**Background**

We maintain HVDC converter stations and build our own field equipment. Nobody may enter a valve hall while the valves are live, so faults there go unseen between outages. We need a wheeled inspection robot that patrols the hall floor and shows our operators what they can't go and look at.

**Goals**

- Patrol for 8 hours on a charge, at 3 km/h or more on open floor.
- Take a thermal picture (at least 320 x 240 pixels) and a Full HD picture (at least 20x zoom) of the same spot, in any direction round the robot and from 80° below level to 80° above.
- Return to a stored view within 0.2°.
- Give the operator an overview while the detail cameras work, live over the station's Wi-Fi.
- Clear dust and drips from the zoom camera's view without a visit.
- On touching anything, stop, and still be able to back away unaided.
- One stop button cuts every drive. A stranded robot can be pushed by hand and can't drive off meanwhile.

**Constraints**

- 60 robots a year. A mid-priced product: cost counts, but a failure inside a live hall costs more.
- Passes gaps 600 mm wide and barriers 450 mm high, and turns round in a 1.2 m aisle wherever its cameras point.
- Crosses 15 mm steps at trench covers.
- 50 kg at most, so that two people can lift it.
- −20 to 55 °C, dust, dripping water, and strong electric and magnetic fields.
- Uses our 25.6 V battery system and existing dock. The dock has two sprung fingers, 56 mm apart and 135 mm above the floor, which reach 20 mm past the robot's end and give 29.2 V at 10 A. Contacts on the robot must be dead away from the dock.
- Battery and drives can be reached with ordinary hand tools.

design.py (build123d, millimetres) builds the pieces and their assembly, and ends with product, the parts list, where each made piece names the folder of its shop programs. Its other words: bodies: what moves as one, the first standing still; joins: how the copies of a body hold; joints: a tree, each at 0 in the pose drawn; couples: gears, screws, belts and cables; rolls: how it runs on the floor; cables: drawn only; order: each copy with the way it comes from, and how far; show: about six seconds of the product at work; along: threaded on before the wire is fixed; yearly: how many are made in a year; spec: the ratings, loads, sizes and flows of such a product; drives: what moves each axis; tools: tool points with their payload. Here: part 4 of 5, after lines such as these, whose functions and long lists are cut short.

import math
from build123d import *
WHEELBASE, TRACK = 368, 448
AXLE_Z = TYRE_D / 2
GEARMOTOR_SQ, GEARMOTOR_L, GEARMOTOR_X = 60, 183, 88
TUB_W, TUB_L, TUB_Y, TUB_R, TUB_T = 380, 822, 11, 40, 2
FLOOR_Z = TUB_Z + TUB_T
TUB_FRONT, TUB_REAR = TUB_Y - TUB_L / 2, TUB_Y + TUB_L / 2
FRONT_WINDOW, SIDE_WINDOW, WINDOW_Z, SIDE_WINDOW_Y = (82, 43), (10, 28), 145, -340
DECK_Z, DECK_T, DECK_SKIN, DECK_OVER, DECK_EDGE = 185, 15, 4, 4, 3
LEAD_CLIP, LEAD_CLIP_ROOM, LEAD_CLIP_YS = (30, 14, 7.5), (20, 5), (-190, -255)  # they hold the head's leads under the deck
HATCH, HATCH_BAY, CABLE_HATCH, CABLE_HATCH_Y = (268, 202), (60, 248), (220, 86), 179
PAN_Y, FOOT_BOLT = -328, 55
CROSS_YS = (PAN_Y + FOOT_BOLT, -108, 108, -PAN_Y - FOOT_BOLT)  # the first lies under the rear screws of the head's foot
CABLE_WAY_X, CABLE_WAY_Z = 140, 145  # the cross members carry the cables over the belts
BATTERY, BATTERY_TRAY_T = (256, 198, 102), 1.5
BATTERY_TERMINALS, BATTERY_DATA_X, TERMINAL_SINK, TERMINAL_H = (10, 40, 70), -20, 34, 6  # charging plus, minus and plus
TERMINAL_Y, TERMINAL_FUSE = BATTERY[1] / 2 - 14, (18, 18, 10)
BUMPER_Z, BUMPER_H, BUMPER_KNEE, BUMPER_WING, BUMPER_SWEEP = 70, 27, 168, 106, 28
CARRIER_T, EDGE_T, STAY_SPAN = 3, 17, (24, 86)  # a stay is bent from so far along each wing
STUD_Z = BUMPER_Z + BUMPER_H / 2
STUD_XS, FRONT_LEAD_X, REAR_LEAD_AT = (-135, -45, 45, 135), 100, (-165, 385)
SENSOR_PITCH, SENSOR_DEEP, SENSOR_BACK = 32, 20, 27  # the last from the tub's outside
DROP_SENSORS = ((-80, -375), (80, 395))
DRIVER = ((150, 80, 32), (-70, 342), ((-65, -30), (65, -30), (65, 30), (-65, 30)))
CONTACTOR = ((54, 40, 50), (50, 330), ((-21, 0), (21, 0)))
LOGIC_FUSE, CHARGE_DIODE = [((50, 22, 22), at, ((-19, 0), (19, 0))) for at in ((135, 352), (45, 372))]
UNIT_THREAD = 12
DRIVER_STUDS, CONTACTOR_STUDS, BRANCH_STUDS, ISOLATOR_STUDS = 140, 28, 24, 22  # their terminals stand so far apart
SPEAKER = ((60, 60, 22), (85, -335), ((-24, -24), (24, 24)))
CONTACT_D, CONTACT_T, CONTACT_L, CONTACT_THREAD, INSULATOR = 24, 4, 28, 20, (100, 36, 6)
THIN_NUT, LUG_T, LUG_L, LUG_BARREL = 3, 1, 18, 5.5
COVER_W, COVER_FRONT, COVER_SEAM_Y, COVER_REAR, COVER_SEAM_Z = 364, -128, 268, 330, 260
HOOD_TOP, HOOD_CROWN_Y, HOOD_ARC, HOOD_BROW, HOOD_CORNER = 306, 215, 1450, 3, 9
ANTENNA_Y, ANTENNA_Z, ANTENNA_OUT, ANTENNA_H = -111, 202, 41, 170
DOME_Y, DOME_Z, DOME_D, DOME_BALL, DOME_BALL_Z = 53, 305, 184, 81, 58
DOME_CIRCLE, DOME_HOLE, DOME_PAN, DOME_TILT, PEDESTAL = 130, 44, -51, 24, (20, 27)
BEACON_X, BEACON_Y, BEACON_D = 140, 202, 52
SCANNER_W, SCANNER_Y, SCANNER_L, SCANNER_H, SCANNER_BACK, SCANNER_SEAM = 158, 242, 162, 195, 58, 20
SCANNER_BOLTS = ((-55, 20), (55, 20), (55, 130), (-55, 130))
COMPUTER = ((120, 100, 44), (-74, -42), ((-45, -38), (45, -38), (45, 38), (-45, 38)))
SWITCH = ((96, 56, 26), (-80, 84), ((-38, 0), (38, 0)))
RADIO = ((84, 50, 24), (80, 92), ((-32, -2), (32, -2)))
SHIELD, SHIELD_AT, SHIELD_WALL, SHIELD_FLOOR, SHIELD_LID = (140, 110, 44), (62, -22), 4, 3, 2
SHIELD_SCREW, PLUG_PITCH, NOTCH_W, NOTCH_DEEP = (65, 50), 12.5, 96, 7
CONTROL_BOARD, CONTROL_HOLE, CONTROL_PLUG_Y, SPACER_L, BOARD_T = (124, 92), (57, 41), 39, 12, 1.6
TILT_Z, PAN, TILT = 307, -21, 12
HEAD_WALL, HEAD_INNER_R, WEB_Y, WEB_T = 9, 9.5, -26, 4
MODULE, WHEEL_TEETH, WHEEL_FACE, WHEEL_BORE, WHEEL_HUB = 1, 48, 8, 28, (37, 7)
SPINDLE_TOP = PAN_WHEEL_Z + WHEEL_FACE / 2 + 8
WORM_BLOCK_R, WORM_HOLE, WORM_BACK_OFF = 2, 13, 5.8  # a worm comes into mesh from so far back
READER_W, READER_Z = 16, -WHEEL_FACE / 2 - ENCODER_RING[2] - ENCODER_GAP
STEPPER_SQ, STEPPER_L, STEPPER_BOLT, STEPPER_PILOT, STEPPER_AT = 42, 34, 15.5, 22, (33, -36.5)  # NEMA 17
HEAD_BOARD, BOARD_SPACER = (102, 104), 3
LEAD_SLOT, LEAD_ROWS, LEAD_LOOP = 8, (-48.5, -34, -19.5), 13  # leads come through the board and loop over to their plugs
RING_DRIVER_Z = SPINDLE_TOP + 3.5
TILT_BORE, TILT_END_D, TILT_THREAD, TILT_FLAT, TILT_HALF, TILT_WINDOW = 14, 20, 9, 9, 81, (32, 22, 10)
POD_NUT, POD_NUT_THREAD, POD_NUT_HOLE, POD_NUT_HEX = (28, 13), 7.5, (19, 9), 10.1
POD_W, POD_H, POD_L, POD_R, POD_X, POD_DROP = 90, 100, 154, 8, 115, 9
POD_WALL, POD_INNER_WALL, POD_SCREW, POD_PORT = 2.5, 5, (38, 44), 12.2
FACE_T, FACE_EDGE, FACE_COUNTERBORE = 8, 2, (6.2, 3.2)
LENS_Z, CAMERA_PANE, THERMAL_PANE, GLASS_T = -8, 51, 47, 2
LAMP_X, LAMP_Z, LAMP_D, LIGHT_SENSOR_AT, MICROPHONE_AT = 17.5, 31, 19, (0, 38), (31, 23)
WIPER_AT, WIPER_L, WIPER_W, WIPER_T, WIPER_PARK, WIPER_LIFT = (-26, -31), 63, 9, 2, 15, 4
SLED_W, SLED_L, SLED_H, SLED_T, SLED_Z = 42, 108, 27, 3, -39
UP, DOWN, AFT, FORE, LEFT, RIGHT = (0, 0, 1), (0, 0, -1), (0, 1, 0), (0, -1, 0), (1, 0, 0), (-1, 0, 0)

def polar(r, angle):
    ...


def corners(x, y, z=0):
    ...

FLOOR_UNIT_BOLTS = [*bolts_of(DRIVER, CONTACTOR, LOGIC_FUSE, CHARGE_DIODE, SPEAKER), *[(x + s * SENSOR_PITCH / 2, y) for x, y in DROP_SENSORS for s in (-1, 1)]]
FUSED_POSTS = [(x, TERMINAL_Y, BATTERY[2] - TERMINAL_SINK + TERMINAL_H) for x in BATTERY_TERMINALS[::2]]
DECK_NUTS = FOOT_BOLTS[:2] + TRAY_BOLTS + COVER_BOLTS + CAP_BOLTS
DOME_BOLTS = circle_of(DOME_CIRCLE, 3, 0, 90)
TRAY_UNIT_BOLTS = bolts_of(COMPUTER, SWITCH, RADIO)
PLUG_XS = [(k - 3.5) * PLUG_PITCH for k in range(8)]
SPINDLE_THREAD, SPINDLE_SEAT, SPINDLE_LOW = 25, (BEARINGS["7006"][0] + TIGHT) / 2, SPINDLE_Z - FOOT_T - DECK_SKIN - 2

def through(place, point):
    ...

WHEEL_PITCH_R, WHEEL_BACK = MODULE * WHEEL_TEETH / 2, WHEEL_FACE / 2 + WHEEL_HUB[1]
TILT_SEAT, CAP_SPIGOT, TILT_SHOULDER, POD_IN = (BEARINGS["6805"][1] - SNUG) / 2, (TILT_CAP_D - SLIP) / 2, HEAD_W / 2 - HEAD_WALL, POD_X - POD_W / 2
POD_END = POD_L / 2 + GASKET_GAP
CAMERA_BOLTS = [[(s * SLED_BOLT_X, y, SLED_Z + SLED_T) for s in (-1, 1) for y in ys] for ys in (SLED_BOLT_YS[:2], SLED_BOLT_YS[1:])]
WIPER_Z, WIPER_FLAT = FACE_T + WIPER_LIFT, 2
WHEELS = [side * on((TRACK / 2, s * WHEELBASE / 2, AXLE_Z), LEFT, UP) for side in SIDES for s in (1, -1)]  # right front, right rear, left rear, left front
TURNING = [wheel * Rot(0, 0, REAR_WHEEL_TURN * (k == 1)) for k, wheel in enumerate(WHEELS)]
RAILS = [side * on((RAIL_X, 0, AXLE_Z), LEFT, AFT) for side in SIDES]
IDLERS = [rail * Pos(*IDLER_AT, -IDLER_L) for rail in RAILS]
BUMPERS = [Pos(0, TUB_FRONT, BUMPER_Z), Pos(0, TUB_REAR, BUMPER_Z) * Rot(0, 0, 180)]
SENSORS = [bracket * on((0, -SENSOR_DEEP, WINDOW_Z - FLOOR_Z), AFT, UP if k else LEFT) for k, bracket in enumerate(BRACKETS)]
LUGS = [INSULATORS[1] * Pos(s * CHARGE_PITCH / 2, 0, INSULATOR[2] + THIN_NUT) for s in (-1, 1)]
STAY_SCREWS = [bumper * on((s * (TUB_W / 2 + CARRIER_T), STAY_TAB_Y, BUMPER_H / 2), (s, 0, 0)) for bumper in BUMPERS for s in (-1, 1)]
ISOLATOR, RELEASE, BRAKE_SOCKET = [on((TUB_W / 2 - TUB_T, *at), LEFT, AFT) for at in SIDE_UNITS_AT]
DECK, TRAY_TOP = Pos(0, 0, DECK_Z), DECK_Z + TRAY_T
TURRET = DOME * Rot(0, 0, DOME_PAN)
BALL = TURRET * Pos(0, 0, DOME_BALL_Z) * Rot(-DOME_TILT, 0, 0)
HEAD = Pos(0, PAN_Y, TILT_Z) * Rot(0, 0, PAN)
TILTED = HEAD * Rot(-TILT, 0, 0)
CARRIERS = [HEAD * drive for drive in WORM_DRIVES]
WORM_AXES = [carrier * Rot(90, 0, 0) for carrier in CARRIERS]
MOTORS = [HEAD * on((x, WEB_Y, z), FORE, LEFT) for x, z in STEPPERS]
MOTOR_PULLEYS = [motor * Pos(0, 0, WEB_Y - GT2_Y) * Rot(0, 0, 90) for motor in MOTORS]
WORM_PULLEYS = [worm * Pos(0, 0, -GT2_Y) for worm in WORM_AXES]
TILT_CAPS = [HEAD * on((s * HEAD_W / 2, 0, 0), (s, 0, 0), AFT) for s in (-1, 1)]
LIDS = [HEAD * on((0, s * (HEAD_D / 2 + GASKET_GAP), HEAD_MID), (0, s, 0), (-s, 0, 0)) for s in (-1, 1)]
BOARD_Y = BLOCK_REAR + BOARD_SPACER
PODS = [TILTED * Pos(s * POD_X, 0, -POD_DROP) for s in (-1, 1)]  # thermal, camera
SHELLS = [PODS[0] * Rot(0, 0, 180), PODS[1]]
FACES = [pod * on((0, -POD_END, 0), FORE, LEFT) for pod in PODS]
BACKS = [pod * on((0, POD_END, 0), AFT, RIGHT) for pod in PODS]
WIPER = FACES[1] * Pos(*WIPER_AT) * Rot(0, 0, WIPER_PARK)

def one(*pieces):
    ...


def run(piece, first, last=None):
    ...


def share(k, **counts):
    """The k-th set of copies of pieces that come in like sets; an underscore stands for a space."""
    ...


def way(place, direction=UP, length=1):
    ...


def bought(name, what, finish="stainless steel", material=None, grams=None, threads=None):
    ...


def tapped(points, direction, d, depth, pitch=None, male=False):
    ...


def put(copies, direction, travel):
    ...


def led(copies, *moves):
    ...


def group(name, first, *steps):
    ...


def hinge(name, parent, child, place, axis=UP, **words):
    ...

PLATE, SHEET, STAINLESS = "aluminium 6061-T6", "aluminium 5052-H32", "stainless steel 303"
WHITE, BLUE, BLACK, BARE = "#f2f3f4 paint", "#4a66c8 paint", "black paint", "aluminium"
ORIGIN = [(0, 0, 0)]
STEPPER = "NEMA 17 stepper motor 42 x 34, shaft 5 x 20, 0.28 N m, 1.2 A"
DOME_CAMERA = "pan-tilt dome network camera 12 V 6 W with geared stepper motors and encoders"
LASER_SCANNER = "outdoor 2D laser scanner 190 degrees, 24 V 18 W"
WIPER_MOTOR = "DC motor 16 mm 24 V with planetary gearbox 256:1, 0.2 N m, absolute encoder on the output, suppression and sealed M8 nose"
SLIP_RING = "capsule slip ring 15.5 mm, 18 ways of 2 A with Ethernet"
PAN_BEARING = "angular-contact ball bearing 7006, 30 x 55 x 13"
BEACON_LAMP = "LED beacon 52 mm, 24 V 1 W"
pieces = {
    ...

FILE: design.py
    **bought("Servo driver", "dual brushless servo driver 24 V, 2 x 15 A, 30 A peak, CAN, forward and reverse limit inputs, safe torque off, brake outputs with their own supply", "black anodised aluminium", PLATE, 420, tapped(DRIVER[2], UP, 4, UNIT_THREAD)),
    **bought("Contactor", "DC contactor 60 A, coil 24 V 2 W", "black plastic", "PBT-GF30 V0", 160, tapped(CONTACTOR[2], UP, 4, UNIT_THREAD)),
    **bought("Main fuse", "bolt-on terminal fuse 40 A, insulated", "black plastic", "PBT-GF30 V0", 12), **bought("Charge fuse", "bolt-on terminal fuse 15 A, insulated", "black plastic", "PBT-GF30 V0", 12),
    **bought("Logic fuse", "fuse holder with blade fuse 7.5 A", "black plastic", "PBT-GF30 V0", 25, tapped(LOGIC_FUSE[2], UP, 4, UNIT_THREAD)),
    **bought("Charge diode", "ideal-diode module 40 V 20 A", "black plastic", "PBT-GF30 V0", 35, tapped(CHARGE_DIODE[2], UP, 4, UNIT_THREAD)),
    **bought("Speaker", "sealed speaker 8 ohm 3 W", "black plastic", "ABS", 70, tapped(SPEAKER[2], UP, 4, UNIT_THREAD)),
    **bought("Isolator switch", "battery isolator switch 48 V 100 A", "red plastic", "PA6-GF30 V0", 100, tapped(ORIGIN, UP, 22, 10, 1.5, True)),
    **bought("Brake release switch", "key switch 22 mm, two changeover contacts and one positively opening break contact, 3 A", "black plastic", "PA6-GF30 V0", 35, tapped(ORIGIN, UP, 22, 10, 1.5, True)),
    **bought("Brake socket", "sealed two-pole panel socket 22 mm with cap, 24 V 5 A", "black plastic", "PA6-GF30 V0", 20, tapped(ORIGIN, UP, 22, 10, 1.5, True)),
    **bought("Panel nut", "panel nut M22 x 1.5", "black plastic", "PA6-GF30", 3, tapped(ORIGIN, UP, 22, 5, 1.5)),
    **bought("Battery", "lithium iron phosphate battery 25.6 V 40 Ah with two handles, BMS protection, thermistor and charge counter on CAN", "#30343a plastic", "ABS V0", 7500, tapped(FUSED_POSTS, DOWN, 5, 8)),
    **bought("Deck seal", "self-adhesive EPDM foam tape 5 x 3", "black rubber", "foam", 8), **bought("Hood seal", "self-adhesive EPDM foam profile 4 wide", "black rubber", "foam", 6),
    **bought("Scanner seal", "self-adhesive EPDM foam tape 8 x 2", "grey rubber", "foam", 2), **bought("Cap seal", "self-adhesive EPDM foam tape 4 x 1", "grey rubber", "foam", 1),
    **bought("Cover seal", "self-adhesive EPDM foam tape 4 x 2", "grey rubber", "foam", 0.4),
    **bought("Cable clip", "flat cable clip 20 x 5 with a latching bridge, to be bonded", "black plastic", "PA6"),
    **bought("Laser scanner", LASER_SCANNER, "#d5d9da paint", "aluminium A380", 3500, tapped(SCANNER_BOLTS, UP, 6, 12)), **bought("Scanner window", LASER_SCANNER, "black plastic", "PC", 200),
    **bought("Blanking plug", "blanking plug 16 mm", "black plastic", "LDPE"),
    **bought("Computer", "fanless computer 12 V 15 W with inertial unit and audio amplifier", "black anodised aluminium", PLATE, 520, tapped(COMPUTER[2], UP, 4, UNIT_THREAD)),
    **bought("Ethernet switch", "Ethernet switch, 6 ports, 12 V 2 W", "dark grey paint", PLATE, 150, tapped(SWITCH[2], UP, 4, UNIT_THREAD)),
    **bought("Radio", "Wi-Fi radio 2.4 and 5.8 GHz, 12 V 4 W, for outside antennas", BARE, PLATE, 130, tapped(RADIO[2], UP, 4, UNIT_THREAD)),
    **bought("Control board spacer", "hexagon spacer M3 x 12", "nickel", "brass C360", None, tapped(ORIGIN, UP, 3, SPACER_L)),
    **bought("Pillar", "hexagon spacer M3 x 55", "nickel", "brass C360", None, tapped(ORIGIN, UP, 3, BOARD_Y - WEB_Y)),
    **bought("Board spacer", "spacer 3.2 x 6 x 3", "white plastic", "PA6"),
    **bought("Antenna socket", "SMA bulkhead socket", "brass", "brass C360", 6, tapped([(0, 0, -9)], UP, 6.35, 9, 0.706, True) + tapped([(0, 0, 3)], UP, 6.35, 7, 0.706, True)),
    **bought("Antenna nut", "SMA nut 1/4-36", "brass", "brass C360", None, tapped(ORIGIN, UP, 6.35, 2, 0.706)),
    **bought("Antenna", "Wi-Fi whip antenna 5 dBi with knuckle, SMA", "white plastic", "ASA", 22, tapped([(0, 0, 4)], UP, 6.35, 6, 0.706)),
    **bought("Beacon", BEACON_LAMP, "black plastic", "PC", 40, tapped(ORIGIN, DOWN, 22, 14, 1.5, True)), **bought("Beacon lens", BEACON_LAMP, "#d4d8d6 plastic", "PC", 10),
    **bought("Emergency stop button", "emergency stop button 22 mm, latching, normally closed, 6 A", "#a8281e plastic", "PA6", 55, tapped(ORIGIN, DOWN, 22, 14, 1.5, True)),
    **bought("Dome camera base", DOME_CAMERA, "white plastic", "aluminium A380", 480, tapped(DOME_BOLTS, UP, 4, 8)), **bought("Dome camera skirt", DOME_CAMERA, "black plastic", "PC", 60),
    **bought("Dome camera turret", DOME_CAMERA, "black plastic", "PC", 110), **bought("Dome camera ball", DOME_CAMERA, "black plastic", "PC", 140), **bought("Dome camera glass", DOME_CAMERA, "clear", "glass", 4),
    **bought("Pan bearing outer ring", PAN_BEARING, "steel", "bearing steel 100Cr6", 75), **bought("Pan bearing inner ring", PAN_BEARING, "steel", "bearing steel 100Cr6", 40),
    **bought("Pan locknut", "locknut KM5 M25 x 1.5, self-locking", "steel", "steel C45", None, tapped(ORIGIN, UP, SPINDLE_THREAD, 7, 1.5)),
    **bought("Pan bearing shim", "shim DIN 988 30 x 42 x 2", "steel", "steel DC01"),
    # Each wheel is run in with its worm, and the mesh is packed with synthetic worm-gear grease.
    **bought("Worm wheel", "throated worm wheel, module 1, 48 teeth, right hand, spun-cast CuSn12, bore 28 with keyway", "bronze", "phosphor bronze", None,
             tapped([(-WHEEL_BORE / 2, 0, WHEEL_HUB[1] / 2 - WHEEL_BACK)], RIGHT, 4, (WHEEL_HUB[0] - WHEEL_BORE) / 2)),
    **bought("Slip ring", SLIP_RING, "black plastic", "PC", 18), **bought("Slip ring rotor", SLIP_RING, "black plastic", "PC", 5),
    **bought("Encoder ring", "magnet ring 39 x 48 of a 14-bit absolute encoder", "dark grey", "stainless steel 430", 12), **bought("Encoder read head", "read head of a 14-bit absolute encoder in an aluminium case, SSI, 3.3 V", "black anodised aluminium", PLATE, 4),
    **bought("Stepper motor", STEPPER, "black paint", "mild steel S235", 175, tapped(corners(STEPPER_BOLT, STEPPER_BOLT), DOWN, 3, 5)), **bought("Stepper rotor", STEPPER, "steel", "steel C45", 50),
    **bought("Motor pulley", "toothed pulley GT2, 16 teeth, bore 5", BARE, PLATE, None, tapped([(2.5, 0, 10.5)], LEFT, 3, 3.5)),
    **bought("Worm pulley", "toothed pulley GT2, 32 teeth, bore 5, without flanges", BARE, PLATE, None, tapped([(2.5, 0, 10.5)], LEFT, 3, 3.5)),
    **bought("Pan belt", "toothed belt GT2 118 x 6", "black rubber", "rubber CR"), **bought("Tilt belt", "toothed belt GT2 118 x 6", "black rubber", "rubber CR"),
    **bought("Vent plug", "press-in membrane vent plug 12 mm", "black rubber", "rubber EPDM"),
    **bought("Thermal window", "coated germanium window 47 x 2", "#0c0c0e plastic", "glass", 18),
    **bought("Camera window", "coated glass window 51 x 2", "#101214 plastic", "glass", 10),
    **bought("Lamp lens", "lamp lens 19 x 2", "#3a3d40 plastic", "PC"),
    **bought("Microphone", "sealed microphone capsule 5 mm", "dark grey", PLATE, 1), **bought("Light sensor", "ambient light sensor 5 mm", "grey plastic", "PC", 1),
    **bought("Wiper gearmotor", WIPER_MOTOR, "steel", "mild steel S235", 34, tapped(ORIGIN, UP, 8, FACE_T + 2, None, True)),
    **bought("Wiper shaft", WIPER_MOTOR, "stainless steel", STAINLESS, 4, tapped([(0, 0, WIPER_Z + WIPER_T - 0.2)], DOWN, 3, 6.8)),
    **bought("Wiper blade", "wiper blade rubber 52 mm", "black rubber", "rubber EPDM"),
    **bought("Thermal imager", "network thermal imager 384 x 288, 12 V 3 W", "black anodised aluminium", PLATE, 240, tapped(CAMERA_BOLTS[0], UP, 3, 7)),
    **bought("Zoom camera", "network zoom camera 1920 x 1080, 30x, 12 V 4 W", "black plastic", PLATE, 280, tapped(CAMERA_BOLTS[1], UP, 3, 7))}
pieces["Charge contact"]["threads"] = tapped([(0, 0, -CONTACT_L)], UP, 6, CONTACT_THREAD, None, True)
pieces["Tilt shaft"]["threads"] = [thread for s in (-1, 1) for thread in tapped([(0, 0, s * TILT_HALF)], (0, 0, -s), TILT_END_D, TILT_THREAD, 1, True)]
pieces["Pod locknut"]["threads"] = tapped(ORIGIN, UP, TILT_END_D, POD_NUT_THREAD, 1)
pieces["Pan spindle"]["threads"] = tapped([(0, 0, SPINDLE_TOP)], DOWN, SPINDLE_THREAD, 6, 1.5, True)

WHEEL_NAMES = ["right front wheel", "right rear wheel", "left rear wheel", "left front wheel"]
AXES = ["pan", "tilt"]
bodies = {
    "chassis": one("Tub floor"),
    **{name: share(k, Axle=1, Axle_bearing_inner_ring=2, Axle_spacer=1, Circlip=1, Hub_key=1, Pulley_key=1, Pulley_set_screw=1, Wheel_hub=1, Rim_half=2, Tyre=1, Rim_bolt=4, Rim_nut=4,
                   Wheel_screw_with_thread_lock=4, Hub_cap=1, Hub_screw_with_thread_lock=1)
       + (share((k + 1) // 2, Drive_pulley=1, Coupling=1, Coupling_set_screw=2, Gearmotor_shaft=1) if k % 2 else share(k // 2, Axle_pulley=1)) for k, name in enumerate(WHEEL_NAMES, 1)},
    "right tensioner": ["Tensioner roller-1"], "left tensioner": ["Tensioner roller-2"],
    "head": share(1, Head_housing=1, Pan_hub=1, Pan_hub_seal=1, Pan_hub_screw=4, Pan_bearing_outer_ring=2, Slip_ring_rotor=1, Slip_ring_driver=1, Driver_insert=1, Worm_carrier=2, Worm_bearing_outer_ring=4, Carrier_screw=4,
                  Encoder_read_head=2, Encoder_screw=4, Stepper_motor=2, Stepper_screw=8, Pan_belt=1, Tilt_belt=1, Pillar=3, Web_screw=4, Board_spacer=1, Head_board=1, Head_board_screw=4, Lid_gasket=2,
                  Head_lid=2, Lid_screw=16, Tilt_cap=2, Tilt_cap_seal=2, Tilt_cap_screw=8, Tilt_bearing_outer_ring=2, Tilt_seal=2, Housing_stop_pin=2),
    "pods": share(1, Tilt_shaft=1, Worm_wheel_set_screw=1, Tilt_bearing_inner_ring=2, Pod_sealing_ring=2, Pod_shell=2, Pod_stop_pin=4, Pod_locknut=2, Vent_plug=2, Pod_gasket=4, Thermal_face_plate=1, Camera_face_plate=1, Face_screw=8,
                  Thermal_window=1, Camera_window=1, Lamp_lens=2, Microphone=1, Light_sensor=1, Lamp_board=1, Lamp_board_screw=2, Wiper_gearmotor=1, Pod_back_plate=2, Back_plate_screw=8, Camera_sled=2,
                  Sled_sealing_washer=4, Sled_screw=4, Thermal_imager=1, Zoom_camera=1, Camera_screw=8) + share(2, Worm_wheel=1, Worm_wheel_key=1, Encoder_ring=1) + run("Board spacer", 2, 3),
    **{f"{axis} worm": share(k, Worm=1, Worm_shim=1, Worm_bearing_inner_ring=2, Worm_pulley=1) + run("Head pulley set screw", k + 2) for k, axis in enumerate(AXES, 1)},
    **{f"{axis} rotor": share(k, Stepper_rotor=1, Motor_pulley=1, Head_pulley_set_screw=1) for k, axis in enumerate(AXES, 1)},
    "wiper": one("Wiper shaft", "Wiper arm", "Wiper blade", "Wiper washer", "Wiper screw"),
    "dome turret": one("Dome camera turret"), "dome ball": one("Dome camera ball", "Dome camera glass")}


def joined(how, piece, count, host, hosts=1, first=1):
    """Joins count copies of a piece, shared out evenly, to the copies of their host."""
    return [[f"{piece}-{first + k}", f"{host}-{k * hosts // count + 1}", how] for k in range(count)]


joins = [
    *joined("weld", "Tub wall", 1, "Tub floor"), *joined("weld", "Battery tray", 1, "Tub floor"),  # TIG
    *joined("weld", "Right cover side", 1, "Cover front"), *joined("weld", "Left cover side", 1, "Cover front"),  # TIG, ground flush
    *joined("weld", "Deck edge", 1, "Deck"),  # TIG in stitches on a flat table, ground flush
    *joined("glue", "Front window", 1, "Tub wall"), *joined("glue", "Side window", 2, "Tub wall"),  # polyurethane sealant
    ["Grommet-1", "Tub floor-1", "press"], ["Grommet-2", "Tub wall-1", "press"], *joined("press", "Frame grommet", 6, "Cross member", 3),  # buttoned in by their grooves
    *joined("press", "Axle bearing outer ring", 8, "Axle housing", 4), *joined("press", "Axle bearing inner ring", 8, "Axle", 4), *joined("press", "Axle seal", 4, "Axle housing", 4),
    *joined("snap", "Circlip", 4, "Axle", 4), *joined("press", "Tyre", 4, "Rim half", 8),  # each tyre is stretched on, and squeezed between, both halves of its rim
    *joined("press", "Bumper stud", 8, "Bumper carrier", 2), *joined("press", "Bracket clinch nut", 6, "Sensor bracket", 3), *joined("press", "Cover clinch nut", 2, "Cover front"),
    *joined("press", "Deck clinch nut", len(DECK_NUTS), "Deck"),  # all clinched
    *joined("glue", "Safety edge", 2, "Bumper carrier", 2), *joined("glue", "Battery pad", 1, "Battery bar"), *joined("glue", "Deck seal", 1, "Deck"), *joined("press", "Blanking plug", 2, "Laser scanner"),
    *joined("glue", "Cable clip", 2, "Deck"), *joined("glue", "Scanner seal", 1, "Laser scanner"), ["Cap seal-1", "Right rear cap-1", "glue"], ["Cap seal-2", "Left rear cap-1", "glue"],
    *joined("glue", "Cover seal", 1, "Deck"), *[["Hood seal-1", wall, "glue"] for wall in one("Cover front", "Right cover side", "Left cover side")],
    ["Cap insert-1", "Right rear cap-1", "press"], ["Cap insert-2", "Left rear cap-1", "press"], *joined("press", "Driver insert", 1, "Slip ring driver"),  # knurled and melted in
    *joined("glue", "Clamp strip", 2, "Shield box"), *joined("glue", "Clamp strip", 2, "Shield lid", first=3),
    *joined("press", "Pan seal", 1, "Head foot"), *joined("press", "Pan bearing outer ring", 2, "Pan hub"), *joined("press", "Pan bearing inner ring", 2, "Pan spindle"),
    *joined("glue", "Slip ring", 1, "Pan spindle"), *joined("glue", "Encoder ring", 2, "Worm wheel", 2),  # silicone, so that it can be pulled; epoxy, on the wheel's pilot
    *joined("press", "Worm bearing outer ring", 4, "Worm carrier", 2), *joined("press", "Worm bearing inner ring", 4, "Worm", 2),
    *joined("press", "Tilt bearing outer ring", 2, "Tilt cap", 2), *joined("press", "Tilt bearing inner ring", 2, "Tilt shaft"), *joined("press", "Tilt seal", 2, "Tilt cap", 2),
    *joined("press", "Housing stop pin", 2, "Head housing"), *joined("press", "Pod stop pin", 4, "Pod shell", 2), *joined("press", "Vent plug", 2, "Pod shell", 2),
    *joined("glue", "Thermal window", 1, "Thermal face plate"), *joined("glue", "Microphone", 1, "Thermal face plate"),  # silicone
    *joined("glue", "Camera window", 1, "Camera face plate"), *joined("glue", "Lamp lens", 2, "Camera face plate"), *joined("glue", "Light sensor", 1, "Camera face plate"),
    *joined("glue", "Wiper blade", 1, "Wiper arm")]

# ---------------------------------------------------------------- order of assembly
HEAD_AFT, HEAD_FORE = way(HEAD, AFT), way(HEAD, FORE)


def bearing(name, k):
    return [f"{name} bearing outer ring-{k}", f"{name} bearing inner ring-{k}"]


def axle_steps(k):
    out, inward, key = way(WHEELS[k - 1]), way(WHEELS[k - 1], DOWN), way(TURNING[k - 1], LEFT)
    return [put(share(k, Axle_shim=1), UP, 115),
            group(f"axle {k}", share(k, Axle_housing=1), put(bearing("Axle", 2 * k - 1), out, 25), put(share(k, Axle_spacer=1), inward, 25), put(bearing("Axle", 2 * k), inward, 15),
                  put(share(k, Axle=1), out, 95),  # against a sleeve under the inboard inner ring
                  put(share(k, Axle_seal=1), out, 40), put(share(k, Circlip=1), inward, 50), put(share(k, Axle_gasket=1), inward, 75)),
            put([f"@axle {k}"], out, 80), put(share(k, Axle_housing_screw=4), out, 20), put(share(k, Pulley_key=1), key, 8)]


def belt_steps(k):
    inward = way(RAILS[k - 1], DOWN)
    set_screw = lambda n: put(run("Pulley set screw", n), way(TURNING[n - 1], LEFT), 20)
    return [put(share(k, Axle_pulley=1), inward, 48), set_screw(2 * k),
            {"put": share(k, Drive_belt=1), "in_place": "threaded"},  # endless: folded through the arches, slid on to that pulley's open side, and hung on the bare driven axle
            put(share(k, Drive_pulley=1), inward, 48), set_screw(2 * k - 1),  # open side first, into the slack belt
            led(share(k, Tensioner_hub=1, Tensioner_roller=1), (0, 0, 70)), put(share(k, Tensioner_screw=1), inward, 52)]


def drive_steps(k):
    out, inward = way(RAILS[k - 1]), way(RAILS[k - 1], DOWN)
    return [put(share(k, Coupling=1), inward, 20),
            group(f"drive {k}", share(k, Gearmotor=1, Gearmotor_shaft=1), put(share(k, Motor_plate=1), out, 30), put(share(k, Gearmotor_screw=4), out, 20)),
            led([f"@drive {k}"], way(RAILS[k - 1], DOWN, 22), (0, 0, 120)),
            put(share(2 * k - 1, Motor_plate_screw=2), way(RAILS[k - 1], RIGHT), 20), put(share(2 * k, Motor_plate_screw=2), way(RAILS[k - 1], LEFT), 20),
            put(share(k, Coupling_set_screw=2), UP, 20)]


def bumper_steps(k):
    out, inward = way(BUMPERS[k - 1], FORE), way(BUMPERS[k - 1], AFT)
    return [group(f"bumper {k}", share(k, Bumper_carrier=1), put(share(k, Bumper_stud=4), out, 15), put(share(k, Safety_edge=1), out, 60)),
            put([f"@bumper {k}"], out, 90), put(share(k, Bumper_nut=4), inward, 10),
            *[step for n in (2 * k - 1, 2 * k) for step in (put(run("Stay screw", n), way(STAY_SCREWS[n - 1]), 14), put(run("Stay nut", n), way(STAY_SCREWS[n - 1], DOWN), 10))]]


def sensor_steps(k, sensor):
    return [group(f"sensor {k}", share(k, Sensor_bracket=1), put(share(k, Bracket_clinch_nut=2), UP, 5), put([sensor], way(SENSORS[k - 1], DOWN), 10), put(share(k, Sensor_screw=2), way(SENSORS[k - 1]), 14)),
            put([f"@sensor {k}"], UP, 120), put(share(k, Bracket_screw=2), DOWN, 10)]


def wheel_steps(k):
    out, inward = way(WHEELS[k - 1]), way(WHEELS[k - 1], DOWN)
    return [group(f"wheel {k}", share(k, Tyre=1), put(run("Rim half", 2 * k - 1), out, 30), put(run("Rim half", 2 * k), inward, 30), put(share(k, Rim_bolt=4), inward, 40), put(share(k, Rim_nut=4), out, 30),
                  put(share(k, Wheel_hub=1), inward, 40), put(share(k, Wheel_screw_with_thread_lock=4), out, 40)),
            put(share(k, Hub_key=1), way(TURNING[k - 1], LEFT), 8), put([f"@wheel {k}"], out, 40), put(share(k, Hub_cap=1), out, 25), put(share(k, Hub_screw_with_thread_lock=1), out, 30)]


def stepper_steps(k):
    return [group(f"stepper {k}", share(k, Stepper_motor=1, Stepper_rotor=1), put(share(k, Motor_pulley=1), HEAD_FORE, 15), put(share(k, Head_pulley_set_screw=1), way(MOTOR_PULLEYS[k - 1], LEFT), 6)),
            put([f"@stepper {k}"], HEAD_AFT, 90), put(share(k, Stepper_screw=4), HEAD_FORE, 22)]

def worm_steps(k, belt):
    carrier = CARRIERS[k - 1]
    return [group(f"worm {k}", share(k, Worm_carrier=1), put(bearing("Worm", 2 * k - 1), HEAD_FORE, 55), put(share(k, Worm=1), HEAD_FORE, 55), put(share(k, Worm_shim=1), HEAD_FORE, 30),
                  put(bearing("Worm", 2 * k), HEAD_FORE, 30), put(share(k, Encoder_read_head=1), way(carrier, DOWN), 5), put(share(k, Encoder_screw=2), way(carrier, DOWN), 10)),
            led([f"@worm {k}"], way(carrier, RIGHT, WORM_BACK_OFF), way(HEAD, AFT, 90)), put(share(k, Carrier_screw=2), HEAD_FORE, 24),
            {"put": [belt], "in_place": "threaded"},  # endless: hooked over the motor's pulley; the worm's slides into it, and shifting the motor tightens it
            put(share(k, Worm_pulley=1), HEAD_FORE, 15), put(run("Head pulley set screw", k + 2), way(WORM_PULLEYS[k - 1], LEFT), 5)]


def tilt_cap_steps(k):
    out = way(TILT_CAPS[k - 1])
    return [group(f"tilt cap {k}", share(k, Tilt_cap=1), put(bearing("Tilt", k), way(TILT_CAPS[k - 1], DOWN), 10), put(share(k, Tilt_cap_seal=1), way(TILT_CAPS[k - 1], DOWN), 10)),
            put([f"@tilt cap {k}"], out, 30),  # pressed on by a sleeve that reaches the inner ring through the empty seat of the seal
            put(share(k, Tilt_seal=1), out, 20), put(share(k, Tilt_cap_screw=4), out, 14), put(share(k, Housing_stop_pin=1), out, 8)]


def lid_steps(k):
    out = way(LIDS[k - 1])
    return [put(share(k, Lid_gasket=1), out, 10), put(share(k, Head_lid=1), out, 10), put(share(k, Lid_screw=8), out, 18)]


def pod_steps(k, camera, face):
    out, inward, fore, aft = way(SHELLS[k - 1], LEFT), way(SHELLS[k - 1], RIGHT), way(FACES[k - 1]), way(BACKS[k - 1])
    return [group(f"shell {k}", share(k, Pod_shell=1), put(share(k, Pod_stop_pin=2), inward, 8)),
            put(share(k, Pod_sealing_ring=1), out, 15), put([f"@shell {k}"], out, 15),
            led(share(k, Pod_locknut=1), way(SHELLS[k - 1], LEFT, 9), way(BACKS[k - 1], UP, 100)), put(share(k, Vent_plug=1), out, 8),
            group(f"camera {k}", share(k, Camera_sled=1), put([camera], way(PODS[k - 1]), 30), put(share(k, Camera_screw=4), way(PODS[k - 1], DOWN), 10), put(share(k, Pod_back_plate=1), aft, 5),
                  put(share(k, Sled_sealing_washer=2), aft, 5), put(share(k, Sled_screw=2), aft, 10)),
            put(run("Pod gasket", k + 2), aft, 5), put([f"@camera {k}"], aft, 160), put(share(k, Back_plate_screw=4), aft, 12),
            face, put(share(k, Pod_gasket=1), fore, 5), put([f"@{face['group']}"], fore, 45), put(share(k, Face_screw=4), fore, 18)]


POD_FORE, POD_AFT = way(FACES[0]), way(BACKS[0])
# The head is built on the bench, looking ahead and without its pods, so that a driver passes its lids to the foot's screws.
# Its spindle is pressed into the lower bearing against a sleeve that reaches the inner ring through the hub's empty upper seat, and then centres the shim.
# The upper bearing is pressed on both rings at once, over a stepped nest under the flanges of spindle and hub.
head_steps = [
    group("pan hub", one("Pan hub"), put(bearing("Pan", 1), DOWN, 15), put(one("Pan spindle"), DOWN, 55), put(one("Pan bearing shim"), UP, 40), put(bearing("Pan", 2), UP, 40), put(one("Pan hub seal"), UP, 35)),
    put(["@pan hub"], DOWN, 40), put(run("Pan hub screw", 1, 4), DOWN, 28), led(one("Worm wheel key"), (0, 6, 0), way(HEAD, AFT, 60)),
    group("pan wheel", one("Worm wheel"), put(one("Encoder ring"), UP, 5)), led(["@pan wheel"], (0, 0, 25), way(HEAD, AFT, 70)),
    led(one("Pan locknut"), (0, 0, 10), way(HEAD, AFT, 70)), led(one("Slip ring", "Slip ring rotor"), (0, 0, 36), way(HEAD, AFT, 60)),
    group("ring driver", one("Slip ring driver"), put(one("Driver insert"), HEAD_FORE, 6)), led(["@ring driver"], (0, 0, 12), way(HEAD, AFT, 70)), put(["Web screw-4"], HEAD_FORE, 22),
    *stepper_steps(1), *stepper_steps(2),
    group("tilt shaft", one("Tilt shaft"), put(["Worm wheel key-2"], POD_AFT, 6)), group("tilt wheel", ["Worm wheel-2"], put(["Encoder ring-2"], way(HEAD, LEFT), 5)),
    put(["@tilt wheel"], HEAD_AFT, 70), put(["@tilt shaft"], way(HEAD, LEFT), 150), *tilt_cap_steps(1), *tilt_cap_steps(2), put(one("Worm wheel set screw"), POD_FORE, 30),
    *worm_steps(1, "Pan belt-1"), *worm_steps(2, "Tilt belt-1"),
    put([*run("Pillar", 1, 3), "Board spacer-1"], HEAD_AFT, 70), put(run("Web screw", 1, 3), HEAD_FORE, 22), put(one("Head board"), HEAD_AFT, 15), put(run("Head board screw", 1, 4), HEAD_AFT, 22),
    *lid_steps(1), *lid_steps(2),
    group("foot", one("Head foot"), put(one("Pan seal"), UP, 10), put(one("Foot seal"), DOWN, 5)), put(["@foot"], DOWN, 32), put(run("Spindle screw with thread lock", 1, 4), DOWN, 18)]
order = [
    {"put": one("Tub floor")}, put(one("Battery tray"), UP, 20), put(one("Tub wall"), UP, 20),
    put(one("Front window"), AFT, 10), put(["Side window-1"], LEFT, 10), put(["Side window-2"], RIGHT, 10), put(["Grommet-1"], DOWN, 6), put(["Grommet-2"], FORE, 6),
    group("frame", one("Rail"), put(run("Cross member", 1, 4), LEFT, 10), put(run("Rail screw", 1, 8), RIGHT, 18), put(["Rail-2"], LEFT, 10), put(run("Rail screw", 9, 16), LEFT, 18),
          put(run("Frame grommet", 1, 6), FORE, 12)),
    put(["@frame"], UP, 120), put(run("Floor screw", 1, 8), DOWN, 12),
    *[step for k in (1, 2, 3, 4) for step in axle_steps(k)], *belt_steps(1), *belt_steps(2), *drive_steps(1), *drive_steps(2), *bumper_steps(1), *bumper_steps(2),
    put(["Charge insulator-1"], AFT, 20), put(["Charge insulator-2"], FORE, 5), put(run("Charge contact", 1, 2), AFT, 30), put(run("Contact nut", 1, 2), FORE, 16),
    put(run("Ring terminal", 1, 2), FORE, 14), put(run("Terminal nut", 1, 2), FORE, 14),
    *sensor_steps(1, "Obstacle sensor-1"), *sensor_steps(2, "Range sensor-1"), *sensor_steps(3, "Range sensor-2"),
    put([*one("Servo driver", "Contactor", "Logic fuse", "Charge diode", "Speaker"), *run("Range sensor", 3, 4)], UP, 120),
    put(run("Floor unit screw with locking patch", 1, len(FLOOR_UNIT_BOLTS)), DOWN, 14),
    put(one("Isolator switch", "Brake release switch", "Brake socket"), RIGHT, 22), put(run("Panel nut", 1, 3), LEFT, 22),
    put(one("Battery"), UP, 120), put(one("Main fuse", "Charge fuse"), UP, 35), put(run("Terminal screw", 1, 2), UP, 35),
    group("battery bar", one("Battery bar"), put(one("Battery pad"), DOWN, 5)), put(["@battery bar"], UP, 15), put(run("Battery bar screw", 1, 2), UP, 18),
    group("deck", one("Deck"), put(one("Deck edge"), DOWN, 5), put(run("Deck clinch nut", 1, len(DECK_NUTS)), DOWN, 15), put([*one("Deck seal"), *run("Cable clip", 1, 2)], DOWN, 15),
          put(one("Laser scanner", "Scanner window"), UP, 5), put(run("Scanner screw", 1, 4), DOWN, 25), put(run("Blanking plug", 1, 2), FORE, 6), put(one("Scanner seal"), FORE, 40),
          group("head", one("Head housing"), *head_steps), put(["@head"], UP, 10), put(run("Foot screw", 1, 2), UP, 14)),  # the head's leads are then laid in their clips
    put(["@deck"], UP, 25), put(run("Rear deck screw", 1, 2), UP, 14), led(run("Deck screw", 1, 2), (0, 0, 17), (0, 60, 0)),
    *pod_steps(1, "Thermal imager-1", group("thermal face", one("Thermal face plate"), put(one("Thermal window"), POD_FORE, 4), put(one("Microphone"), POD_AFT, 10))),
    *pod_steps(2, "Zoom camera-1", group("camera face", one("Camera face plate"), put([*one("Camera window"), *run("Lamp lens", 1, 2)], POD_FORE, 4), put([*one("Light sensor"), *run("Board spacer", 2, 3)], POD_AFT, 10),
                                         put(one("Lamp board"), POD_AFT, 5), put(run("Lamp board screw", 1, 2), POD_AFT, 10), put(one("Wiper gearmotor", "Wiper shaft"), POD_AFT, 16),
                                         group("wiper", one("Wiper arm"), put(one("Wiper blade"), POD_AFT, 5)), put(["@wiper"], POD_FORE, 8), put(one("Wiper washer"), POD_FORE, 3),
                                         put(one("Wiper screw"), POD_FORE, 8))),
    group("electronics", one("Electronics tray"), put(one("Computer", "Ethernet switch", "Radio", "Shield box"), UP, 5), put(run("Tray unit screw", 1, len(TRAY_UNIT_BOLTS)), DOWN, 10),
          put(run("Control board spacer", 1, 4), UP, 45), put(run("Shield box screw", 1, 4), DOWN, 10), put(one("Control board"), UP, 32), put(run("Control board screw", 1, 4), UP, 40),
          put(run("Clamp strip", 1, 2), UP, 10), group("shield lid", one("Shield lid"), put(run("Clamp strip", 3, 4), DOWN, 5)), put(["@shield lid"], UP, 5), put(run("Shield lid screw", 1, 4), UP, 10)),
    put(["@electronics"], UP, 10), put(run("Tray screw", 1, 4), UP, 12),
    group("cover wall", one("Cover front"), put(run("Cover clinch nut", 1, 2), DOWN, 5), put(one("Right cover side"), RIGHT, 30), put(one("Left cover side"), LEFT, 30),
          *[step for k, out, inward in ((1, RIGHT, LEFT), (2, LEFT, RIGHT)) for step in (
              put(share(k, Handle=1), out, 5), put(share(k, Handle_screw=2), inward, 14), put(share(k, Antenna_socket=1), out, 12), put(share(k, Antenna_nut=1), inward, 8), put(share(k, Antenna=1), out, 10))]),
    put(one("Cover seal"), UP, 5), put(["@cover wall"], UP, 70), put([*run("Cover screw", 1, 6), *run("Deck screw", 3, 6)], UP, 90),
    group("right cap", one("Right rear cap"), put(["Cap insert-1"], UP, 14), put(["Cap seal-1"], FORE, 25)), group("left cap", one("Left rear cap"), put(["Cap insert-2"], UP, 14), put(["Cap seal-2"], FORE, 25)),
    put(["@right cap"], UP, 10), put(["@left cap"], UP, 10), put(run("Cover screw", 7, 10), UP, 12), {"put": one("Hood seal"), "in_place": "wound"},
    group("hood", one("Hood"), put(one("Dome camera base", "Dome camera skirt", "Dome camera turret", "Dome camera ball", "Dome camera glass"), UP, 10), put(run("Dome screw with locking patch", 1, 3), DOWN, 10),
          put(one("Beacon", "Beacon lens"), UP, 16), put(one("Emergency stop button"), UP, 42), put(run("Panel nut", 4, 5), DOWN, 45)),
    put(["@hood"], UP, 125), put(run("Hood screw with locking patch", 1, 4), UP, 15),
    *[step for k in (1, 2, 3, 4) for step in wheel_steps(k)]]

POD_LEAD_X = POD_IN + POD_INNER_WALL + POD_NUT[1] + 3
BEND = 3.5  # radius, times the cable's diameter
CABLE_PITCH = 7.5
CHANNEL_X, CHANNEL_Z = CABLE_WAY_X - CABLE_PITCH / 2, CABLE_WAY_Z - CABLE_PITCH / 2  # cables run fore and aft beside the battery, through the frame's grommets
NOTCH_Z, PLUG_Z = TRAY_TOP + SHIELD[2] - NOTCH_DEEP / 2, TRAY_TOP + SHIELD_FLOOR + SPACER_L + BOARD_T
CONTROL_PLUGS = {1: ["rear edge", "drive", "contactor", "supply", "rear sensor", "battery", "sensors", "front edge"],
                 -1: ["computer", "switch", "head", "dome", "beacon", "scanner", "stop", "radio"]}
HEAD_PLUGS = {"pan motor": (1, 1, 0), "pan encoder": (1, -1, 0), "lamps": (1, 1, 1), "camera": (1, -1, 1), "wiper": (1, 1, 2), "tilt encoder": (1, -1, 2),
              "tilt motor": (-1, -1, 0), "thermal": (-1, 1, 1)}  # slot, side of the slot, row
SOCKET_Z, UPPER_Z = TRAY_TOP + 14, CHANNEL_Z + CABLE_PITCH
POST_Z, HEAD_LEAD_Y = FLOOR_Z + BATTERY_TRAY_T + BATTERY[2] - TERMINAL_SINK + TERMINAL_H / 2, 4.5 - HATCH_BAY[1] / 2


def cable(d, colour, *legs):
    """Each leg is a body, a frame and corner points; the corners are bent round."""
    knots = [(body, Vector(through(frame, p))) for body, frame, points in legs for p in points]
    runs = [(b - a).normalized() for (_, a), (_, b) in zip(knots, knots[1:])]
    path = [(*knots[0], runs[0])]
    for (body, corner), into, out in zip(knots[1:], runs, runs[1:]):
        reach = BEND * d * math.tan(math.radians(into.get_angle(out) / 2))
        path += [(body, p, direction) for p, direction in ((corner - into * reach, into), (corner + out * reach, out)) if (p - path[-1][1]).length > 1]
    path.append((*knots[-1], runs[-1]))
    return {"d": d, "finish": f"{colour} rubber", "through": [[body, [round(v, 2) for v in p], [round(v, 4) for v in direction]] for body, p, direction in path]}


def laid(d, colour, *points):
    return cable(d, colour, ("chassis", Location(), points))


def control_plug(name, y, z, aside=0):
    """From a plug of the control board, out between the foam strips as far as y, and up or down to z."""
    side = 1 if name in CONTROL_PLUGS[1] else -1
    x, row = SHIELD_AT[0] + PLUG_XS[CONTROL_PLUGS[side].index(name)] + aside, SHIELD_AT[1] + side * CONTROL_PLUG_Y
    return [(x, row, PLUG_Z), (x, row, NOTCH_Z), (x, y, NOTCH_Z), (x, y, z)]


def socket(unit, k, count, y):
    """Out of a unit's k-th socket, aft as far as y."""
    (_, w, _), (x, middle), _ = unit
    return [(x + (k - (count - 1) / 2) * 16, at, SOCKET_Z) for at in (middle + w / 2 - 6, y)]


def stud(unit, apart, side):
    (_, _, h), (x, y), _ = unit
    return x + side * apart / 2, y, FLOOR_Z + h + 5


def terminal(k, aside=0):
    """From a post of the battery, or the fuse on it, aft under the middle of the arch."""
    x, z = BATTERY_TERMINALS[k] + aside, POST_Z + (k != 1) * (TERMINAL_H + TERMINAL_FUSE[2]) / 2
    return [(x, TERMINAL_Y + 8, z), (x, 240, z)]


def to_slip_ring(strand, x, y):
    """Down through the deck behind the cover's front, along its clips, over the frame in a notch, and up the spindle."""
    under = DECK_Z - DECK_SKIN - 1 - LEAD_CLIP_ROOM[1] / 2
    return [(2 * strand, HEAD_LEAD_Y, under - 15), (2 * strand, HEAD_LEAD_Y - 26, under - 15), (strand, HEAD_LEAD_Y - 52, under), (strand, CROSS_YS[0] - 10, under),
            (strand, PAN_Y + 25, under - 18), (x, PAN_Y + y, under - 18), (x, PAN_Y + y, SLIP_RING_Z)]


def shifted(point, *by):
    return tuple(Vector(point) + Vector(by))


def head_plug_at(name):
    slot, side, row = HEAD_PLUGS[name]
    return slot * STEPPER_AT[0] + side * LEAD_LOOP, LEAD_ROWS[row]


def board_loop(plug, opening):
    top = BOARD_Y + BOARD_T
    return [(plug[0], top, plug[1]), (plug[0], top + 12, plug[1]), (opening[0], top + 12, opening[1])]


def head_plug(name, y):
    """From a plug of the head board over to its slot, and through it as far as y."""
    slot, side, row = HEAD_PLUGS[name]
    x, z = slot * STEPPER_AT[0] + side, LEAD_ROWS[row]
    return [*board_loop(head_plug_at(name), (x, z)), (x, y, z)]


def to_pod(k, start, strand, *end):
    """Over the tilt shaft in a slack bight, in at its window and out into a pod."""
    s, (y, z) = 2 * k - 1, polar(2.5, 72 * strand + 45)
    window = TILT_WINDOW[0] + 2 * strand - 6
    return cable(1.6, "grey", ("head", HEAD, [*start, (s * (40 + strand), 20 + y, -2)]),
                 ("pods", TILTED, [(s * (17 + strand), 13 + y, 18), (s * window, y, 21), (s * window, y, z), (s * POD_LEAD_X, y, z)]), ("pods", PODS[k], end))


def in_pod(k, *points):
    return cable(1.2, "grey", ("pods", PODS[k], points))


ISOLATOR_IN, ISOLATOR_OUT = [through(ISOLATOR, (s * ISOLATOR_STUDS / 2, 0, -40)) for s in (-1, 1)]
RELEASE_IN, RELEASE_OUT = [through(RELEASE, (s * 6, 0, -30)) for s in (-1, 1)]
SOCKET_OUT, RELEASE_LOW = through(BRAKE_SOCKET, (0, 0, -14)), through(RELEASE, (0, -14, -26))
DRIVER_FRONT, DRIVER_Z, MOTOR_PLUG = DRIVER[1][1] - DRIVER[0][1] / 2, FLOOR_Z + DRIVER[0][2] / 2, (GEARMOTOR_X - 130, WHEELBASE / 2, AXLE_Z + GEARMOTOR_SQ / 2 + 5)
SIDE_SENSOR_X, FRONT_SENSOR_Y = TUB_W / 2 - SENSOR_BACK + SENSOR_DEEP / 2, TUB_FRONT + SENSOR_BACK - SENSOR_DEEP / 2
SLIP_RING_Z, REAR_EDGE_END = TILT_Z + SPINDLE_TOP - 34, (-248, 392)
LUG_ENDS = [through(lug, (0, LUG_L, LUG_BARREL / 2)) for lug in LUGS]  # minus, plus
CAMERA_TOP, POD_SIDE, POD_OVER = 2 * LENS_Z - SLED_Z - SLED_T, POD_X - POD_LEAD_X, 32
READER_LEAD = [(-2, 13, READER_Z - 4.5), (-2, READER_W / 2, READER_Z - 1.5)]
RING_PLUG = (0, RING_DRIVER_Z - LEAD_LOOP)

# Rails
#   25.6 V battery, 40 A fuse on its post, isolator: 6 mm2 wires.
#     Drive rail, 30 A peak: through the contactor to the servo driver. One cable to each gearmotor carries its phases, brake, Hall sensors and encoder.
#     Logic rail, 4.3 A (7.5 A fuse at the tap for its 0.75 mm2 wires, 6.3 A on the control board): laser scanner 0.75 A, beacon, and the head's cameras and board through the slip ring (0.6 A).
#     Run rail, 1.9 A, from the logic rail through the stop button: the contactor's coil, the servo driver's safe-torque-off input and both brakes; through a 2 A fuse and
#       a way of its own in the slip ring, both stepper drivers and the wiper's bridge; through a 12 V converter, the dome camera. So the button cuts all seven drives.
#   12 V, twice 2 A, from the control board's converters: the computer on one; on the other Ethernet switch, radio, edge monitor, obstacle sensor and all four range sensors.
#   12 V, 2 A, from the head board's converter: thermal imager, zoom camera, lamps. 3.3 V on each board: controller, bus drivers, encoders.
# Control board: CAN to the servo driver, battery (charge, current, temperature), sensors and computer; RS-485 to the head.
#   Window comparators watch the safety edges. One that is pressed (under 4.4 kilohm) or cut off (over 19) opens the servo driver's limit input for its own way of travel,
#   whatever the controller does: the driver stops both sides, and the robot can still back off. The edges have travel for 0.3 m/s, to which scanner and depth sensor slow it near things.
#   The key switch takes both brakes off the driver and feeds them from the logic fuse, so that a stranded robot can be pushed. Its break contact lies in series with
#     the driver's safe-torque-off input, so the wheels get no torque until the key is turned back. Its cable to the driver has seven cores: two for each brake, two for that loop, one for the brake socket's minus.
#   With a flat battery, a 24 V pack with a 2 A fuse of its own feeds the same contacts through the brake socket. A diode sleeved into each of the two plus leads
#     keeps the pack's current off the battery, and the socket dead when no pack is in it.
# Head board: a stepper driver each for pan and tilt (1.2 A), a bridge for the wiper's motor, inputs for the three absolute encoders, a switch for the lamps.
# Ethernet runs from the switch to computer, radio, scanner and dome, and through the slip ring to both cameras. The speaker hangs on the computer,
#   the microphone on the thermal imager, the light sensor on the lamp board.
# Charging, 29.2 V 10 A: from the contacts through the ideal diode and the 15 A fuse on the battery's charging post, so that the bare contacts are dead off the dock.
# Mean draw on patrol, in W: computer 15, scanner 19, head's cameras and board 12, dome 6, radio and switch 6, sensors 4, beacon and contactor 3, converters 4, servo driver 3,
#   brakes 14, wheels 15 (moving half of the time), steppers 7 (asleep while the worms hold): 108. Nine tenths of 1024 Wh last 8.5 hours.
cables = [
    # power
    laid(6, "red", terminal(2)[0], (BATTERY_TERMINALS[2], *ISOLATOR_IN[1:]), ISOLATOR_IN),
    laid(6, "red", ISOLATOR_OUT, shifted(ISOLATOR_OUT, -50, 0, 0), stud(CONTACTOR, CONTACTOR_STUDS, 1)),
    laid(6, "red", stud(CONTACTOR, CONTACTOR_STUDS, -1), shifted(stud(DRIVER, DRIVER_STUDS, -1), 45, 0, 18), stud(DRIVER, DRIVER_STUDS, -1)),
    laid(6, "black", *terminal(1, 2), shifted(stud(DRIVER, DRIVER_STUDS, 1), 0, -35, 8), stud(DRIVER, DRIVER_STUDS, 1)),
    laid(3.5, "black", *terminal(1, -4), (0, 290, 140), shifted(LUG_ENDS[0], 0, -60, 15), shifted(LUG_ENDS[0], 0, 0, 15), LUG_ENDS[0]),
    laid(3.5, "red", *terminal(0), shifted(stud(CHARGE_DIODE, BRANCH_STUDS, 1), 0, 0, 55), stud(CHARGE_DIODE, BRANCH_STUDS, 1)),
    laid(3.5, "red", stud(CHARGE_DIODE, BRANCH_STUDS, -1), (*stud(CHARGE_DIODE, BRANCH_STUDS, -1)[:2], LUG_ENDS[1][2] + 15), shifted(LUG_ENDS[1], 0, 0, 15), LUG_ENDS[1]),
    laid(2.5, "red", stud(CONTACTOR, CONTACTOR_STUDS, 1), shifted(stud(LOGIC_FUSE, BRANCH_STUDS, -1), 0, 0, 22), stud(LOGIC_FUSE, BRANCH_STUDS, -1)),
    laid(2.5, "red", *control_plug("supply", 205, 146, 1.4), (60, 288, 135), (LOGIC_FUSE[1][0], 294, 108), shifted(stud(LOGIC_FUSE, BRANCH_STUDS, 1), 0, 0, 19), stud(LOGIC_FUSE, BRANCH_STUDS, 1)),
    laid(2.5, "black", *control_plug("supply", 205, 138, -1.4), shifted(stud(DRIVER, DRIVER_STUDS, 1), 10, -45, 30), stud(DRIVER, DRIVER_STUDS, 1)),
    # drives and stop circuit
    laid(7, "orange", (MOTOR_PLUG[0], DRIVER_FRONT, DRIVER_Z), (MOTOR_PLUG[0], 280, DRIVER_Z), shifted(MOTOR_PLUG, 0, 42, 0), shifted(MOTOR_PLUG, 0, 15, 0)),
    laid(7, "orange", (-CHANNEL_X + 6, DRIVER_FRONT, DRIVER_Z), (-CHANNEL_X + 6, 275, DRIVER_Z), (-CHANNEL_X, 230, CHANNEL_Z), (-CHANNEL_X, -140, CHANNEL_Z), (-MOTOR_PLUG[0], -140, MOTOR_PLUG[2] + 1),
         (-MOTOR_PLUG[0], 15 - MOTOR_PLUG[1], MOTOR_PLUG[2])),
    laid(4, "violet", *control_plug("drive", 190, 142), (25, 235, 138), (-15, 270, DRIVER_Z), (-15, DRIVER_FRONT, DRIVER_Z)),
    laid(3, "grey", *control_plug("contactor", 205, 140), (CONTACTOR[1][0], 255, 140), (CONTACTOR[1][0], 275, 85), (CONTACTOR[1][0], CONTACTOR[1][1] - CONTACTOR[0][1] / 2, 85)),
    laid(2.5, "red", stud(LOGIC_FUSE, BRANCH_STUDS, 1), shifted(RELEASE_IN, -16, 0, -25), shifted(RELEASE_IN, -16, 0, 0), RELEASE_IN),
    laid(3, "yellow", SOCKET_OUT, shifted(SOCKET_OUT, -12, 0, 0), shifted(RELEASE_LOW, 0, 0, -23), RELEASE_LOW),
    laid(4.5, "yellow", RELEASE_OUT, shifted(RELEASE_OUT, -60, 0, 0), (60, 388, 114), (-2, 400, 114), (-20, 400, DRIVER_Z), (-20, DRIVER_FRONT + DRIVER[0][1], DRIVER_Z)),
    laid(3, "violet", *control_plug("battery", 164, 158), (BATTERY_DATA_X, 164, 158), (BATTERY_DATA_X, 130, POST_Z), (BATTERY_DATA_X, TERMINAL_Y + 8, POST_Z)),
    laid(3, "yellow", *control_plug("stop", -96, 250), (BEACON_X, BEACON_Y, 245), (BEACON_X, BEACON_Y, HOOD_TOP - 40)),
    laid(3, "black", *control_plug("front edge", 160, UPPER_Z), (CHANNEL_X, 160, UPPER_Z), (CHANNEL_X, -372, UPPER_Z), (FRONT_LEAD_X, -372, STUD_Z), (FRONT_LEAD_X, TUB_FRONT - CARRIER_T, STUD_Z)),
    laid(3, "black", *control_plug("rear edge", 205, 146), (15, 250, 146), (-70, 262, 146), (-70, 330, 140), (*REAR_LEAD_AT, 140), (*REAR_LEAD_AT, 52), (*REAR_EDGE_END, 58), (*REAR_EDGE_END, BUMPER_Z)),
    # sensors in the tub, and the speaker
    laid(4, "violet", *control_plug("sensors", 190, CHANNEL_Z), (CHANNEL_X + CABLE_PITCH, 190, CHANNEL_Z), (CHANNEL_X + CABLE_PITCH, -294, CHANNEL_Z), (SIDE_SENSOR_X, -310, CHANNEL_Z),
         (SIDE_SENSOR_X, SIDE_WINDOW_Y + 9, CHANNEL_Z)),
    *[laid(3, "violet", (s * SIDE_SENSOR_X, SIDE_WINDOW_Y - 9, WINDOW_Z), (s * SIDE_SENSOR_X, FRONT_SENSOR_Y, WINDOW_Z), (s * 37, FRONT_SENSOR_Y, WINDOW_Z)) for s in (-1, 1)],
    laid(3, "violet", (-SIDE_SENSOR_X, SIDE_WINDOW_Y, WINDOW_Z - 21), (-SIDE_SENSOR_X, SIDE_WINDOW_Y, 95), (-SIDE_SENSOR_X, DROP_SENSORS[0][1], 85), (DROP_SENSORS[0][0] - 21, DROP_SENSORS[0][1], 76)),
    laid(3, "violet", *control_plug("rear sensor", 208, 154), (50, 250, 124), (14, 290, 112), (14, 360, 92), (14, DROP_SENSORS[1][1], 76), (DROP_SENSORS[1][0] - 21, DROP_SENSORS[1][1], 76)),
    laid(3, "grey", *socket(COMPUTER, 5, 6, 30), (-15, 45, 193), (-15, 148, 193), (-15, 148, 163), (CHANNEL_X + CABLE_PITCH, 148, 163), (CHANNEL_X + CABLE_PITCH, 125, UPPER_Z),
         (CHANNEL_X + CABLE_PITCH, -312, UPPER_Z), (SPEAKER[1][0], -312, UPPER_Z), (SPEAKER[1][0], -312, FLOOR_Z + SPEAKER[0][2])),
    # under the cover
    laid(4, "grey", *control_plug("computer", -109, NOTCH_Z)[:-1], (-34, -109, SOCKET_Z), (-34, COMPUTER[1][1] - COMPUTER[0][1] / 2, SOCKET_Z)),
    laid(3, "grey", *control_plug("switch", -96, 252), (0, SWITCH[1][1], 252), (0, SWITCH[1][1], SOCKET_Z), (SWITCH[1][0] + SWITCH[0][0] / 2, SWITCH[1][1], SOCKET_Z)),
    laid(3, "grey", *control_plug("dome", -96, 252), (8, DOME_Y, 252), (8, DOME_Y, DOME_Z)),
    laid(3, "grey", *control_plug("beacon", -96, 258), (-BEACON_X, BEACON_Y, 258), (-BEACON_X, BEACON_Y, HOOD_TOP - 14)),
    laid(4, "grey", *control_plug("scanner", -98, 258), (25, 160, 258), (25, 200, DECK_Z + 40), (25, SCANNER_Y - 12, DECK_Z + 40)),
    laid(3, "grey", *control_plug("radio", -96, NOTCH_Z)[:-1], (142, -96, NOTCH_Z), (142, RADIO[1][1], SOCKET_Z), (RADIO[1][0] + RADIO[0][0] / 2, RADIO[1][1], SOCKET_Z)),
    laid(4, "blue", *socket(SWITCH, 5, 6, 134), *socket(RADIO, 0, 2, 134)[::-1]),
    laid(4, "blue", *socket(SWITCH, 4, 6, 160), (-25, 200, DECK_Z + 40), (-25, SCANNER_Y - 12, DECK_Z + 40)),
    laid(4, "blue", *socket(SWITCH, 3, 6, 132), (-72, 132, 245), (-8, DOME_Y, 265), (-8, DOME_Y, DOME_Z)),
    laid(4, "blue", *socket(SWITCH, 0, 6, 134), (-150, 134, SOCKET_Z), (-150, 32, SOCKET_Z), *socket(COMPUTER, 0, 6, 32)[::-1]),
    *[laid(2.5, "black", (RADIO[1][0] + s * 30, RADIO[1][1] - RADIO[0][1] / 2, SOCKET_Z), (RADIO[1][0] + s * 30, 46, SOCKET_Z), *over, (s * 155, ANTENNA_Y, ANTENNA_Z), (s * (COVER_W / 2 - 9), ANTENNA_Y, ANTENNA_Z))
      for s, over in ((1, [(155, 46, ANTENNA_Z)]), (-1, [(-5, 46, 242), (-155, ANTENNA_Y, 242)]))],
    # to the slip ring
    laid(4.5, "grey", *control_plug("head", -90, NOTCH_Z)[:-1], (12, HEAD_LEAD_Y, NOTCH_Z), *to_slip_ring(6, 3.5, 0)),
    *[laid(4, "blue", *socket(SWITCH, k, 6, 134), shifted(socket(SWITCH, k, 6, 134)[1], 0, 0, 35), (2 * strand, HEAD_LEAD_Y, SOCKET_Z + 35), *to_slip_ring(strand, x, y))
      for k, strand, x, y in ((1, -6, -3.5, 1), (2, 0, 0, -3))],  # one for each camera
    # in the head
    cable(1.8, "grey", ("head", HEAD, [*board_loop(RING_PLUG, (0, RING_DRIVER_Z)), (0, 4.5, RING_DRIVER_Z)])),
    *[cable(1.6, "grey", ("head", HEAD, head_plug(f"{axis} motor", WEB_Y + STEPPER_L + 4))) for axis in AXES],
    cable(1.2, "grey", ("head", HEAD, head_plug("pan encoder", 19)), ("head", CARRIERS[0], READER_LEAD)),
    cable(1.2, "grey", ("head", HEAD, head_plug("tilt encoder", 17)), ("head", CARRIERS[1], READER_LEAD)),
    *[to_pod(k, [(2 * s, 4.5, RING_DRIVER_Z), (2 * s, 17, RING_DRIVER_Z), (s * 24, 17, RING_DRIVER_Z + 3), (s * 28, 17, -25)], 0, (-s * POD_SIDE, 2, POD_OVER), (0, 24, POD_OVER), (0, 24, CAMERA_TOP))
      for k, s in ((0, -1), (1, 1))],
    *[to_pod(k, head_plug(name, 20), 1, (-s * POD_SIDE, -2, POD_OVER + 2), (s * 6, 18, POD_OVER + 2), (s * 6, 18, CAMERA_TOP)) for k, s, name in ((0, -1, "thermal"), (1, 1, "camera"))],
    to_pod(1, head_plug("lamps", 22), 2, (-POD_SIDE, -2, LAMP_Z), (0, -45, LAMP_Z), (0, BOARD_SPACER + BOARD_T - POD_END, LAMP_Z)),
    *[to_pod(1, head_plug("wiper", 20 + strand), strand, (-POD_SIDE, -16, z), (WIPER_AT[0], -20, WIPER_AT[1] + z), (WIPER_AT[0], 40 - POD_END, WIPER_AT[1] + z)) for strand, z in ((3, 1), (4, -1))],  # motor, encoder
    in_pod(0, (MICROPHONE_AT[0], -POD_END, MICROPHONE_AT[1]), (MICROPHONE_AT[0], -50, MICROPHONE_AT[1]), (0, -20, POD_OVER), (0, -20, CAMERA_TOP)),
    in_pod(1, (0, -POD_END, LIGHT_SENSOR_AT[1]), (0, BOARD_SPACER - POD_END, LIGHT_SENSOR_AT[1]))]

product = {
    "name": "Wheeled valve hall inspection robot",
    "yearly": 60,
    "pieces": pieces,
    "bodies": bodies,
    "joins": joins,
    "joints": [
        *[hinge(name, "chassis", name, Pos(wheel.position), LEFT) for name, wheel in zip(WHEEL_NAMES, WHEELS)],
        *[hinge(name, "chassis", name, Pos(idler.position), LEFT) for name, idler in zip(("right tensioner", "left tensioner"), IDLERS)],
        hinge("pan", "chassis", "head", HEAD),
        hinge("tilt", "head", "pods", HEAD, RIGHT, range=[-90 - TILT, 90 - TILT]),
        *[hinge(f"{axis} worm", "head", f"{axis} worm", worm) for axis, worm in zip(AXES, WORM_AXES)],
        *[hinge(f"{axis} rotor", "head", f"{axis} rotor", motor) for axis, motor in zip(AXES, MOTORS)],
        hinge("wiper", "pods", "wiper", WIPER, DOWN, range=[0, 110]),
        hinge("dome pan", "chassis", "dome turret", TURRET, range=[-177.5 - DOME_PAN, 177.5 - DOME_PAN]),
        hinge("dome tilt", "dome turret", "dome ball", BALL, RIGHT, range=[-DOME_TILT, 90 - DOME_TILT])],
    "couples": [
        *[{"follows": WHEEL_NAMES[2 * k - 1], "drive": WHEEL_NAMES[2 * k - 2], "between": [f"Axle pulley-{k}", f"Drive pulley-{k}"], "belt": f"Drive belt-{k}"} for k in (1, 2)],
        # the rollers run on the belts' backs, which turns them as a crossed belt would
        *[{"follows": f"{side} tensioner", "drive": WHEEL_NAMES[2 * k - 2], "between": [f"Tensioner roller-{k}", f"Drive pulley-{k}"], "belt": f"Drive belt-{k}", "crossed": True} for k, side in ((1, "right"), (2, "left"))],
        *[{"follows": f"{axis} worm", "drive": axis, "ratio": -WHEEL_TEETH, "between": [f"Worm-{k}", f"Worm wheel-{k}"]} for k, axis in enumerate(AXES, 1)],
        *[{"follows": f"{axis} rotor", "drive": f"{axis} worm", "between": [f"Motor pulley-{k}", f"Worm pulley-{k}"], "belt": f"{axis.title()} belt-1"} for k, axis in enumerate(AXES, 1)]],
